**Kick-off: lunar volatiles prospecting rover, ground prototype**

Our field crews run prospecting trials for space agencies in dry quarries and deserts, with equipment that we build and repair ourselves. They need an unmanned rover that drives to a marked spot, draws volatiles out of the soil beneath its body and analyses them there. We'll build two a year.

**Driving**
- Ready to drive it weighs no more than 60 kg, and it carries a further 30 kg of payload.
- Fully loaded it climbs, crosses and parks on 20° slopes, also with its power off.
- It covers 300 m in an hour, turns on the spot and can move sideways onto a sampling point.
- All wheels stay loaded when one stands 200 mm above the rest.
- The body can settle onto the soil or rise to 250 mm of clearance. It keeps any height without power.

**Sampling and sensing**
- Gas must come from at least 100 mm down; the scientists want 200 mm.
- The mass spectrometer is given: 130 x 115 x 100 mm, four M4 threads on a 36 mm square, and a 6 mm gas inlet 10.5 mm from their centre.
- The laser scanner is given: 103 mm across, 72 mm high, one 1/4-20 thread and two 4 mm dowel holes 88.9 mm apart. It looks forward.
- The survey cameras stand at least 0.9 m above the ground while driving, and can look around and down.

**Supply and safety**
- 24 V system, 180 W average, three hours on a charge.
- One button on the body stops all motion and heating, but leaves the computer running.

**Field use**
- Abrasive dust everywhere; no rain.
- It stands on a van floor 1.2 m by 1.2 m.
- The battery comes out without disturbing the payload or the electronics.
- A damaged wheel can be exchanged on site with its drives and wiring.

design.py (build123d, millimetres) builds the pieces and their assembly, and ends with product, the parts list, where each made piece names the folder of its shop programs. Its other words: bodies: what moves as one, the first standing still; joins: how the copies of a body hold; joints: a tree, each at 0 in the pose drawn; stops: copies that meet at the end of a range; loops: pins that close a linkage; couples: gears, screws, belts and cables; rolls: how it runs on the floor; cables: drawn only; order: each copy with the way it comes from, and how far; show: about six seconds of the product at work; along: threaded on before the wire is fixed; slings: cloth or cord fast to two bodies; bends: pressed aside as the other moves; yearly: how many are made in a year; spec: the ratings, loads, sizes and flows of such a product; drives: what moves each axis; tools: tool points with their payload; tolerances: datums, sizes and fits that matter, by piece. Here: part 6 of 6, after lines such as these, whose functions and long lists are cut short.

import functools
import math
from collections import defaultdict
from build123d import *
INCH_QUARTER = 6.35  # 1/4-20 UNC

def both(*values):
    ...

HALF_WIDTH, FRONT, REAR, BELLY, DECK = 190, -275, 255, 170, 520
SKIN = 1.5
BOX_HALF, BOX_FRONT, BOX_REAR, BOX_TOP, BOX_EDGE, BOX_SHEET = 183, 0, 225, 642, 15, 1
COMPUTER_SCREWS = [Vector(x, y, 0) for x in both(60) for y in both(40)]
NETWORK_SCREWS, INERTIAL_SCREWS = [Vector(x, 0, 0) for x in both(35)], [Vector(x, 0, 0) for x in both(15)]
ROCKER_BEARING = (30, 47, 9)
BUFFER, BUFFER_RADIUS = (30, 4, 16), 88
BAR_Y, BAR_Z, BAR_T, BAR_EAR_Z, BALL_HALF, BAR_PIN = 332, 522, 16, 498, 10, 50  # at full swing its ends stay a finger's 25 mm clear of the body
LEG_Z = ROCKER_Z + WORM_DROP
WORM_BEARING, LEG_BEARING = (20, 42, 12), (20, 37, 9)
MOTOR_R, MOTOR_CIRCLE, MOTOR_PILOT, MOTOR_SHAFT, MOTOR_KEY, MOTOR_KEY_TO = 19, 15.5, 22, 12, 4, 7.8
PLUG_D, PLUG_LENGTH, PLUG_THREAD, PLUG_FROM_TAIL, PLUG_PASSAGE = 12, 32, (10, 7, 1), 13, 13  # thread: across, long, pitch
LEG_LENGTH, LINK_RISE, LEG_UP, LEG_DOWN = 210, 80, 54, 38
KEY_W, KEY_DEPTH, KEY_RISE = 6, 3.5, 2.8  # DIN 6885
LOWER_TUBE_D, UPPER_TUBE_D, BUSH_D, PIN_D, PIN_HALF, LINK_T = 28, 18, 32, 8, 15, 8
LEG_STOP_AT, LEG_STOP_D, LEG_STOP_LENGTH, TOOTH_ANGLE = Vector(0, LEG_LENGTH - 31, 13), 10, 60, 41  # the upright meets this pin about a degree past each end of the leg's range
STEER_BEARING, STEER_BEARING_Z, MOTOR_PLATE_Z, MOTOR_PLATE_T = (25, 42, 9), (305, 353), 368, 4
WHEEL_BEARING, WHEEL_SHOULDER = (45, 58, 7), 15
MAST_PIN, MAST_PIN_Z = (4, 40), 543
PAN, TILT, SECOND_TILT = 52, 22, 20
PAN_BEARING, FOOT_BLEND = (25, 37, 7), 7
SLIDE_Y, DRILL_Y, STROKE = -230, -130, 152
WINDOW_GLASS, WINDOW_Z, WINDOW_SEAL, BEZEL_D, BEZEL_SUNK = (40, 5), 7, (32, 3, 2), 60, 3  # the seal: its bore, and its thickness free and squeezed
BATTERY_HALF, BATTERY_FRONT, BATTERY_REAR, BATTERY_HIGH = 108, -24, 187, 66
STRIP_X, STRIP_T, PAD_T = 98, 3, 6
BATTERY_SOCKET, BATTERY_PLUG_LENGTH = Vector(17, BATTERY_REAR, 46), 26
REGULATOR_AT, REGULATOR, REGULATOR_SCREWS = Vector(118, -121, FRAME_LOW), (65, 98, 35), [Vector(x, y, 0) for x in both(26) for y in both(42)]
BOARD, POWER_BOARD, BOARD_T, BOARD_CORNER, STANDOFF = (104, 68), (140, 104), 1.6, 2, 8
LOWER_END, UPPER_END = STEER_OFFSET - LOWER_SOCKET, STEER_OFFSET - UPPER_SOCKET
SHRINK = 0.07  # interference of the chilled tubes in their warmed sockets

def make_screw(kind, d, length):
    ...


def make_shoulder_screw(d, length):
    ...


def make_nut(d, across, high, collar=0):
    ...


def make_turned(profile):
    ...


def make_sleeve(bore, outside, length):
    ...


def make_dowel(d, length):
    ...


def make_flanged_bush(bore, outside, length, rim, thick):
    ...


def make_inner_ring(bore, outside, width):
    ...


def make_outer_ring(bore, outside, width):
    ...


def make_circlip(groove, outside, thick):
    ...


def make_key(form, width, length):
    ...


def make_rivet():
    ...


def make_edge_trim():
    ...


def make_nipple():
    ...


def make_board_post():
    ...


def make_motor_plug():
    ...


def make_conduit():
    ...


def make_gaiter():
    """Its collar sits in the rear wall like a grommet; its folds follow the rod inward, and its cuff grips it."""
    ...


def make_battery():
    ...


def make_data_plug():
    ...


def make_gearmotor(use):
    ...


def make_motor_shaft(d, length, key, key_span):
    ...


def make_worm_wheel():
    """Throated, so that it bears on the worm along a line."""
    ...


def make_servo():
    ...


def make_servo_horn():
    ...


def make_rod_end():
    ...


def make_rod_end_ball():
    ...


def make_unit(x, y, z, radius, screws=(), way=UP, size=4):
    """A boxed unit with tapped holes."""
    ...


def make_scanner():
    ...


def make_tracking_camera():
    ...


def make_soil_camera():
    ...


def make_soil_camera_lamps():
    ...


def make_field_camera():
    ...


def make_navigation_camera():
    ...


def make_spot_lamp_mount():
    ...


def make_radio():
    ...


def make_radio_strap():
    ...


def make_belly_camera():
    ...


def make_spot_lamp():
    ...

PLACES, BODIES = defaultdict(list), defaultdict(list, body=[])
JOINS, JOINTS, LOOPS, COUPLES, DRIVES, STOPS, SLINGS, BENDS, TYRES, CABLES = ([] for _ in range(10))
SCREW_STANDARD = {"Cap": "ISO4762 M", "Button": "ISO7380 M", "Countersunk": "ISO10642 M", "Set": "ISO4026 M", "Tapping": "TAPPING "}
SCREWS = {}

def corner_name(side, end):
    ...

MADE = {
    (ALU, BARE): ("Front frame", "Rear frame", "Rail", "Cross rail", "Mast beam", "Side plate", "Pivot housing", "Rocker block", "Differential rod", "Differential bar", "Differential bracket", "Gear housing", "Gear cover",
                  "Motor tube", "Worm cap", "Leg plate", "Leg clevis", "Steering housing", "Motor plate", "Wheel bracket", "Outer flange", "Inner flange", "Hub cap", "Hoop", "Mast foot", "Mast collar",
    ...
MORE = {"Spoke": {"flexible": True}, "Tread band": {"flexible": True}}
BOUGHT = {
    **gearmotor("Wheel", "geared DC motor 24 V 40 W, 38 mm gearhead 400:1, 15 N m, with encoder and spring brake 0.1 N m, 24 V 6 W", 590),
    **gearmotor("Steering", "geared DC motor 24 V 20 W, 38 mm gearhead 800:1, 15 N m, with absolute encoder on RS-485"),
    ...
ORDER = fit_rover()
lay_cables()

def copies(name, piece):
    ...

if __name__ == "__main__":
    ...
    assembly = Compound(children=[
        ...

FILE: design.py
        *copies("Pilot lamp", make_turned([(0, -4), (0.7, -4), (0.7, 0), (2.9, 0), (2.9, 1), (2.5, 1), (2.5, 6.1), (1.8, 7.9), (0, 8.6)])),  # Pilot lamp
        *copies("Data plug", make_data_plug()),  # Data plug
        *copies("Small grommet", make_turned([(4.5, -1.5), (8.5, -1.5), (8.5, 0), (7, 0), (7, SKIN), (8.5, SKIN), (8.5, 3), (4.5, 3)])),  # Small grommet
        *copies("Clinch nut M4", make_turned([(2, -0.9), (2.7, -0.9), (2.7, 0), (3.95, 0), (3.95, 2), (2, 2)])),  # Clinch nut M4
        *copies("Emergency stop button", make_turned([(0, -42), (10, -42), (10, -12), (11, -12), (11, 0), (15, 0), (15, 12), (9, 12), (9, 18), (20, 18), (20, 27, 4), (0, 29)])),  # Emergency stop button
        *copies("Stop button nut", make_nut(22, 27, 5)),  # Stop button nut
        *copies("Charging socket", make_turned([(0, -16), (6, -16), (6, -10), (8, -10), (8, 0), (10.5, 0), (10.5, 6, 1), (6.5, 6), (6.5, -4), (0, -4)])),  # Charging socket
        *copies("Belly camera", make_belly_camera()),  # Belly camera
        *copies("Camera window", make_turned([(0, 0), (WINDOW_GLASS[0] / 2, 0, 0.3), (WINDOW_GLASS[0] / 2, WINDOW_GLASS[1], 0.3), (0, WINDOW_GLASS[1])])),  # Camera window
        *copies("Window seal", make_sleeve(WINDOW_SEAL[0], WINDOW_GLASS[0], WINDOW_SEAL[1])),  # Window seal
        *copies("Supply regulator", make_unit(both(REGULATOR[0] / 2), both(REGULATOR[1] / 2), (0, REGULATOR[2]), 2, REGULATOR_SCREWS)),  # Supply regulator
        *copies("Rod gaiter", make_gaiter()),  # Rod gaiter
        *copies("Bearing 6906 inner ring", make_inner_ring(*ROCKER_BEARING)),  # Bearing 6906 inner ring
        *copies("Bearing 6906 outer ring", make_outer_ring(*ROCKER_BEARING)),  # Bearing 6906 outer ring
        *copies("Lead bush", make_flanged_bush(PLUG_D - 0.4, 16.3, 10, 20, 2)),  # Lead bush
        *copies("Dowel 6x16", make_dowel(6, 16)),  # Dowel 6x16
        *copies("Dowel 4x10", make_dowel(4, 10)),  # Dowel 4x10
        *copies("Dowel 3x8", make_dowel(3, 8)),  # Dowel 3x8
        *copies("Leg stop pin", make_dowel(LEG_STOP_D, LEG_STOP_LENGTH)),  # Leg stop pin
        *copies("Motor plug", make_motor_plug()),  # Motor plug
        *copies("Conduit", make_conduit()),  # Conduit
        *copies("Bearing 6904 inner ring", make_inner_ring(*LEG_BEARING)),  # Bearing 6904 inner ring
        *copies("Bearing 6904 outer ring", make_outer_ring(*LEG_BEARING)),  # Bearing 6904 outer ring
        *copies("Key 6x6x28", make_key("A", KEY_W, 28)),  # Key 6x6x28
        *copies("Worm wheel", make_worm_wheel()),  # Worm wheel
        *copies("Bearing 6004 inner ring", make_inner_ring(*WORM_BEARING)),  # Bearing 6004 inner ring
        *copies("Bearing 6004 outer ring", make_outer_ring(*WORM_BEARING)),  # Bearing 6004 outer ring
        *copies("Leg gearmotor", make_gearmotor("Leg")),  # Leg gearmotor
        *copies("Leg gearmotor shaft", make_motor_shaft(MOTOR_SHAFT - 0.02, 21, MOTOR_KEY, (6.5, 20))),  # Leg gearmotor shaft
        *copies("Key 6x6x16", make_key("B", KEY_W, 16)),  # Key 6x6x16
        *copies("End washer", make_sleeve(6.4, 30, 1.5)),  # End washer
        *copies("Knuckle bush", make_flanged_bush(LOWER_TUBE_D + 0.04, BUSH_D, 16, 39, 2)),  # Knuckle bush
        *copies("Link bush", make_sleeve(PIN_D + 0.02, PIN_D + 2, LINK_T)),  # Link bush
        *copies("Link pin", make_shoulder_screw(PIN_D, 2 * PIN_HALF)),  # Link pin
        *copies("Lock nut M6", make_nut(6, 10, 5.2, 1.8)),  # Lock nut M6
        *copies("Rocker shim", make_sleeve(30.1, 35, 2)),  # Rocker shim
        *copies("Rocker buffer", make_unit(both(BUFFER[0] / 2), both(BUFFER[1] / 2), (0, BUFFER[2]), 0)),  # Rocker buffer
        *copies("Rod end", make_rod_end()),  # Rod end
        *copies("Rod end ball", make_rod_end_ball()),  # Rod end ball
        *copies("Thin nut M6", make_nut(6, 10, 3)),  # Thin nut M6
        *copies("Battery", make_battery()),  # Battery
        *copies("Slide strip", make_unit(both(10), (BATTERY_FRONT + 4, BATTERY_FRONT + 204), (0, STRIP_T), 2)),  # Slide strip
        *copies("Thumb screw", make_turned([(0, -8), (2, -8, 0.4), (2, 0), (4, 0), (4, 6), (8, 6, 0.4), (8, 9.5, 0.4), (0, 9.5)])),  # Thumb screw
        *copies("Battery plug", make_turned([(0, -10), (10, -10, 1), (10, 0), (13, 0), (13, 16), (8, BATTERY_PLUG_LENGTH), (0, BATTERY_PLUG_LENGTH)])),  # Battery plug
        *copies("Board post", make_board_post()),  # Board post
        *copies("Standoff M3x8", make_sleeve(3, 4.2, STANDOFF)),  # Standoff M3x8
        *copies("Deck grommet", make_turned([(16, -2), (22.5, -2), (22.5, 0), (20, 0), (20, SKIN), (22.5, SKIN), (22.5, 3.5), (16, 3.5)])),  # Deck grommet
        *copies("Computer", make_unit(both(75), both(55), (0, 52), 5, COMPUTER_SCREWS)),  # Computer
        *copies("Ethernet switch", make_unit(both(48), both(38), (0, 27), 3, NETWORK_SCREWS)),  # Ethernet switch
        *copies("Inertial unit", make_unit(both(22), both(18), (0, 22), 3, INERTIAL_SCREWS)),  # Inertial unit
        *copies("Edge trim", make_edge_trim()),  # Edge trim
        *copies("Bar bush", make_flanged_bush(12.04, 14, 12, 20, 2)),  # Bar bush
        *copies("Bar pin", make_shoulder_screw(12, BAR_PIN)),  # Bar pin
        *copies("Bearing 6905 inner ring", make_inner_ring(*STEER_BEARING)),  # Bearing 6905 inner ring
        *copies("Bearing 6905 outer ring", make_outer_ring(*STEER_BEARING)),  # Bearing 6905 outer ring
        *copies("Bearing 6805 inner ring", make_inner_ring(*PAN_BEARING)),  # Bearing 6805 inner ring
        *copies("Bearing 6805 outer ring", make_outer_ring(*PAN_BEARING)),  # Bearing 6805 outer ring
        *copies("Circlip 25", make_circlip(23.9, 28.6, 1.2)),  # Circlip 25
        *copies("Steering gearmotor", make_gearmotor("Steering")),  # Steering gearmotor
        *copies("Steering gearmotor shaft", make_motor_shaft(MOTOR_SHAFT - 0.02, 21, MOTOR_KEY, (6.5, 20))),  # Steering gearmotor shaft
        *copies("Stop post", make_dowel(8, 24)),  # Stop post
        *copies("Wheel gearmotor", make_gearmotor("Wheel")),  # Wheel gearmotor
        *copies("Wheel gearmotor shaft", make_motor_shaft(MOTOR_SHAFT - 0.02, 21, MOTOR_KEY, (6.5, 20))),  # Wheel gearmotor shaft
        *copies("Rivet", make_rivet()),  # Rivet
        *copies("Spoke nipple", make_nipple()),  # Spoke nipple
        *copies("Bearing 6809 inner ring", make_inner_ring(*WHEEL_BEARING)),  # Bearing 6809 inner ring
        *copies("Bearing 6809 outer ring", make_outer_ring(*WHEEL_BEARING)),  # Bearing 6809 outer ring
        *copies("Hub seal", make_turned([(23.75, 0), (29.15, 0, 0.4), (29.15, 4), (26, 4), (23.75, 1)])),  # Hub seal
        *copies("Snap ring 45", make_circlip(43.8, 48.4, 1.5)),  # Snap ring 45
        *copies("Dowel 4x8", make_dowel(4, 8)),  # Dowel 4x8
        *copies("Mast pin", make_sleeve(2.4, *MAST_PIN)),  # Mast pin
        *copies("Laser scanner", make_scanner()),  # Laser scanner
        *copies("Scanner window", make_turned([(47, 19), (50.5, 19), (50.5, 57), (47, 57)])),  # Scanner window
        *copies("Scanner screw", make_screw("Button", INCH_QUARTER, 9.5)),  # Scanner screw
        *copies("Tracking camera", make_tracking_camera()),  # Tracking camera
        *copies("Soil camera", make_soil_camera()),  # Soil camera
        *copies("Soil camera lamps", make_soil_camera_lamps()),  # Soil camera lamps
        *copies("Radio with antenna", make_radio()),  # Radio with antenna
        *copies("Radio strap", make_radio_strap()),  # Radio strap
        *copies("Pan servo", make_servo()),  # Pan servo
        *copies("Pan servo horn", make_servo_horn()),  # Pan servo horn
        *copies("Tilt servo", make_servo()),  # Tilt servo
        *copies("Tilt servo horn", make_servo_horn()),  # Tilt servo horn
        *copies("Light-field camera", make_field_camera()),  # Light-field camera
        *copies("Lamp spacer", make_sleeve(3.2, 6, 3)),  # Lamp spacer
        *copies("Spot lamp mount", make_spot_lamp_mount()),  # Spot lamp mount
        *copies("Spot lamp", make_spot_lamp()),  # Spot lamp
        *copies("Navigation camera", make_navigation_camera()),  # Navigation camera
        *copies("Button screw M3x8, thread lock", make_screw(*SCREWS["Button screw M3x8, thread lock"])),  # Button screw M3x8, thread lock
        *copies("Button screw M3x10, thread lock", make_screw(*SCREWS["Button screw M3x10, thread lock"])),  # Button screw M3x10, thread lock
        *copies("Button screw M4x6, thread lock", make_screw(*SCREWS["Button screw M4x6, thread lock"])),  # Button screw M4x6, thread lock
        *copies("Button screw M4x8, thread lock", make_screw(*SCREWS["Button screw M4x8, thread lock"])),  # Button screw M4x8, thread lock
        *copies("Button screw M4x10, thread lock", make_screw(*SCREWS["Button screw M4x10, thread lock"])),  # Button screw M4x10, thread lock
        *copies("Button screw M4x12, thread lock", make_screw(*SCREWS["Button screw M4x12, thread lock"])),  # Button screw M4x12, thread lock
        *copies("Button screw M4x16, thread lock", make_screw(*SCREWS["Button screw M4x16, thread lock"])),  # Button screw M4x16, thread lock
        *copies("Button screw M5x10, thread lock", make_screw(*SCREWS["Button screw M5x10, thread lock"])),  # Button screw M5x10, thread lock
        *copies("Button screw M5x12, thread lock", make_screw(*SCREWS["Button screw M5x12, thread lock"])),  # Button screw M5x12, thread lock
        *copies("Button screw M6x16, thread lock", make_screw(*SCREWS["Button screw M6x16, thread lock"])),  # Button screw M6x16, thread lock
        *copies("Cap screw M2.5x6, thread lock", make_screw(*SCREWS["Cap screw M2.5x6, thread lock"])),  # Cap screw M2.5x6, thread lock
        *copies("Cap screw M2.5x12, thread lock", make_screw(*SCREWS["Cap screw M2.5x12, thread lock"])),  # Cap screw M2.5x12, thread lock
        *copies("Cap screw M2.5x16, thread lock", make_screw(*SCREWS["Cap screw M2.5x16, thread lock"])),  # Cap screw M2.5x16, thread lock
        *copies("Cap screw M3x10, thread lock", make_screw(*SCREWS["Cap screw M3x10, thread lock"])),  # Cap screw M3x10, thread lock
        *copies("Cap screw M3x12, thread lock", make_screw(*SCREWS["Cap screw M3x12, thread lock"])),  # Cap screw M3x12, thread lock
        *copies("Cap screw M3x30, thread lock", make_screw(*SCREWS["Cap screw M3x30, thread lock"])),  # Cap screw M3x30, thread lock
        *copies("Cap screw M4x8, thread lock", make_screw(*SCREWS["Cap screw M4x8, thread lock"])),  # Cap screw M4x8, thread lock

        *copies("Cap screw M4x10, thread lock", make_screw(*SCREWS["Cap screw M4x10, thread lock"])),  # Cap screw M4x10, thread lock
        *copies("Cap screw M4x12, thread lock", make_screw(*SCREWS["Cap screw M4x12, thread lock"])),  # Cap screw M4x12, thread lock
        *copies("Cap screw M4x20, thread lock", make_screw(*SCREWS["Cap screw M4x20, thread lock"])),  # Cap screw M4x20, thread lock
        *copies("Cap screw M4x50, thread lock", make_screw(*SCREWS["Cap screw M4x50, thread lock"])),  # Cap screw M4x50, thread lock
        *copies("Cap screw M4x70, thread lock", make_screw(*SCREWS["Cap screw M4x70, thread lock"])),  # Cap screw M4x70, thread lock
        *copies("Cap screw M5x8, thread lock", make_screw(*SCREWS["Cap screw M5x8, thread lock"])),  # Cap screw M5x8, thread lock
        *copies("Cap screw M5x12, thread lock", make_screw(*SCREWS["Cap screw M5x12, thread lock"])),  # Cap screw M5x12, thread lock
        *copies("Cap screw M5x16, thread lock", make_screw(*SCREWS["Cap screw M5x16, thread lock"])),  # Cap screw M5x16, thread lock
        *copies("Cap screw M5x25, thread lock", make_screw(*SCREWS["Cap screw M5x25, thread lock"])),  # Cap screw M5x25, thread lock
        *copies("Cap screw M6x20, thread lock", make_screw(*SCREWS["Cap screw M6x20, thread lock"])),  # Cap screw M6x20, thread lock
        *copies("Cap screw M6x30, thread lock", make_screw(*SCREWS["Cap screw M6x30, thread lock"])),  # Cap screw M6x30, thread lock
        *copies("Cap screw M8x25, thread lock", make_screw(*SCREWS["Cap screw M8x25, thread lock"])),  # Cap screw M8x25, thread lock
        *copies("Countersunk screw M3x10, thread lock", make_screw(*SCREWS["Countersunk screw M3x10, thread lock"])),  # Countersunk screw M3x10, thread lock
        *copies("Countersunk screw M3x12, thread lock", make_screw(*SCREWS["Countersunk screw M3x12, thread lock"])),  # Countersunk screw M3x12, thread lock
        *copies("Countersunk screw M4x8, thread lock", make_screw(*SCREWS["Countersunk screw M4x8, thread lock"])),  # Countersunk screw M4x8, thread lock
        *copies("Countersunk screw M4x20, thread lock", make_screw(*SCREWS["Countersunk screw M4x20, thread lock"])),  # Countersunk screw M4x20, thread lock
        *copies("Countersunk screw M5x16, thread lock", make_screw(*SCREWS["Countersunk screw M5x16, thread lock"])),  # Countersunk screw M5x16, thread lock
        *copies("Countersunk screw M5x25, thread lock", make_screw(*SCREWS["Countersunk screw M5x25, thread lock"])),  # Countersunk screw M5x25, thread lock
        *copies("Set screw M4x6, thread lock", make_screw(*SCREWS["Set screw M4x6, thread lock"])),  # Set screw M4x6, thread lock
        *copies("Tapping screw 2.9x9.5", make_screw(*SCREWS["Tapping screw 2.9x9.5"])),  # Tapping screw 2.9x9.5
        *copies("Tapping screw 2.9x13", make_screw(*SCREWS["Tapping screw 2.9x13"])),  # Tapping screw 2.9x13
    ])

CORNERS = [corner_name(side, end) for side in (1, -1) for end in (-1, 1)]


def all_corners(axis, value):
    return {f"{corner} {axis}": value for corner in CORNERS}


product = {
    "name": "Lunar volatiles prospecting rover",
    "yearly": 2,
    "pieces": {**{name: {"folder": name.lower().replace(" ", "_"), "material": material, "finish": finish, **MORE.get(name, {})}
                  for (material, finish), names in MADE.items() for name in names},
               **BOUGHT,
               **{name: {"bought": f"{SCREW_STANDARD[kind]}{d}x{length}", "finish": "zinc steel"} for name, (kind, d, length) in SCREWS.items()}},
    "bodies": dict(BODIES),
    "joins": JOINS,
    "joints": JOINTS,
    "stops": STOPS,
    "slings": SLINGS,
    "bends": BENDS,
    "loops": LOOPS,
    "couples": COUPLES,
    "drives": DRIVES,
    "rolls": {"along": [0, -1, 0], "wheels": TYRES},
    "tools": [{"on": "Deck-1", "at": [0, BOX_FRONT, DECK], "payload_kg": 30}],
    # Battery 25.2 V (21 empty, 29.4 full), 22 Ah, 40 A fuse -> battery plug -> 2 x 6 mm2 lead -> power board; the charging socket reaches the battery's protection board by the same plug.
    # Logic rail: battery -> 10 A fuse -> right rocker switch -> supply regulator (6 mm lead), 24 V, 6.3 A, of which 5.6 A are drawn at most. It feeds the pilot lamp and, each by a fuse of its own,
    #   computer (1 A; fuse 2.5 A), floodlight (0.4 A; 1 A), Ethernet switch with scanner, radio and navigation camera (0.9 A; 2 A), the five boards' controllers and encoders (0.5 A; 1 A) and the RUN line;
    #   and a 12 V converter for lamp board and spot lamp (0.4 A; 1 A) and the mass spectrometer with gauges and gas valve (0.8 A; 2 A; data by the front plug).
    # RUN line 24 V, 2.1 A, 3 A fuse and 1 A on each board, through the stop button and the left rocker switch: it feeds the coils of relays K1 to K3 and the brakes of the four wheels and four legs, and the computer and each board read it.
    #   Opening it cuts all sixteen drives and the heater and closes the brakes, whatever the motors feed back; the worms and the legs' brakes hold the height. The computer can drop the relays too. There are no fans.
    # Right rail (K1) and left rail (K2), at the battery's voltage, each with a 15 A fuse and a 16 A relay, for two corners: 6.6 A rated, 11 A with all six bridges at their limits. The bridges' pulse width gives the motors 24 V at most.
    #   A 6 mm lead takes rail (5.5 A at most, 7 A fuse, 10 A contacts), logic, RUN and CAN to each drive board. Each motor's output has a 3 A fuse before its 4 A plug.
    #   Each bridge's shunt limits its motor to the drive's peak torque and is read by the controller: wheel 1 A rated, 2 A limit (8 mm cable, with encoder and brake); steering 0.56 and 0.94 A (6 mm); leg 1.7 and 2.5 A (5 mm).
    #   Each brake (0.25 A) has its own transistor on its live side, and closes when its wheel or leg stands, CAN falls silent or the controller resets. Steering and leg encoders answer on RS-485.
    #   The wall plug that a side's two leg motors share uses its 12 poles for the motors (4), RS-485 (4), the brakes (2), the encoders' supply (1) and the common return (1).
    # Third rail (K3), at the battery's voltage, 7.5 A fuse, 5.7 A at most: the sampler board, with drill motor (0.8 and 1.2 A), feed motor (0.5 and 0.8 A) and heater (0.6 A), each with a 2 A fuse, their encoders and PT1000,
    #   the home switch and the two force cells; and a 12 V, 5 A converter for the pan and tilt servos (0.9 A rated and 2.3 A peak each, on one bus).
    # USB 5 V, 3 A, from the computer: both light-field cameras, soil camera, tracking camera and inertial unit.
    "cables": CABLES,
    "tolerances": {"Steering housing": {"features": [{"at": [-30, 0, z], "d": d, "size": "H7"} for z, d in ((LEG_Z, LOWER_TUBE_D), (LEG_Z + LINK_RISE, UPPER_TUBE_D))]},
                   "Lower tube": {"features": [{"at": [0, 0, LOWER_END - 10], "d": LOWER_TUBE_D + SHRINK, "size": "js6"}]},
                   "Upper tube": {"features": [{"at": [0, 0, UPPER_END - 10], "d": UPPER_TUBE_D + SHRINK, "size": "js6"}]},
                   "together": [["Mast foot", "Mast tube"]]},  # the pin's hole is reamed through both
    "order": ORDER,
    "show": [{"light": True, "seconds": 0.3},
             {"move": {"roll": 400, "mast pan": -2 * PAN, "mast tilt": -TILT - SECOND_TILT}, "seconds": 1.2},
             {"move": {**dict(zip(all_corners("steering", 0), (-45, 45, -45, 45))), "mast pan": -PAN}, "seconds": 0.8},
             {"move": {**all_corners("steering", 0), "mast tilt": 10}, "seconds": 0.6},
             {"move": {**dict(zip(all_corners("leg", 0), (15.5, -15, 15.5, -15))), "left rocker": 8}, "seconds": 0.8},
             {"move": {**all_corners("leg", LEG_UP), "left rocker": 0}, "seconds": 1},
             {"move": {"drill feed": STROKE, "drill spin": 720}, "seconds": 1.2},
             {"move": {"drill feed": 0, **all_corners("leg", 0)}, "seconds": 1}],
    "spec": {"grams": 60000, "volts": 24, "watts": 180, "run_hours": 3, "hot": {"Heater rod-1": 400}},
}
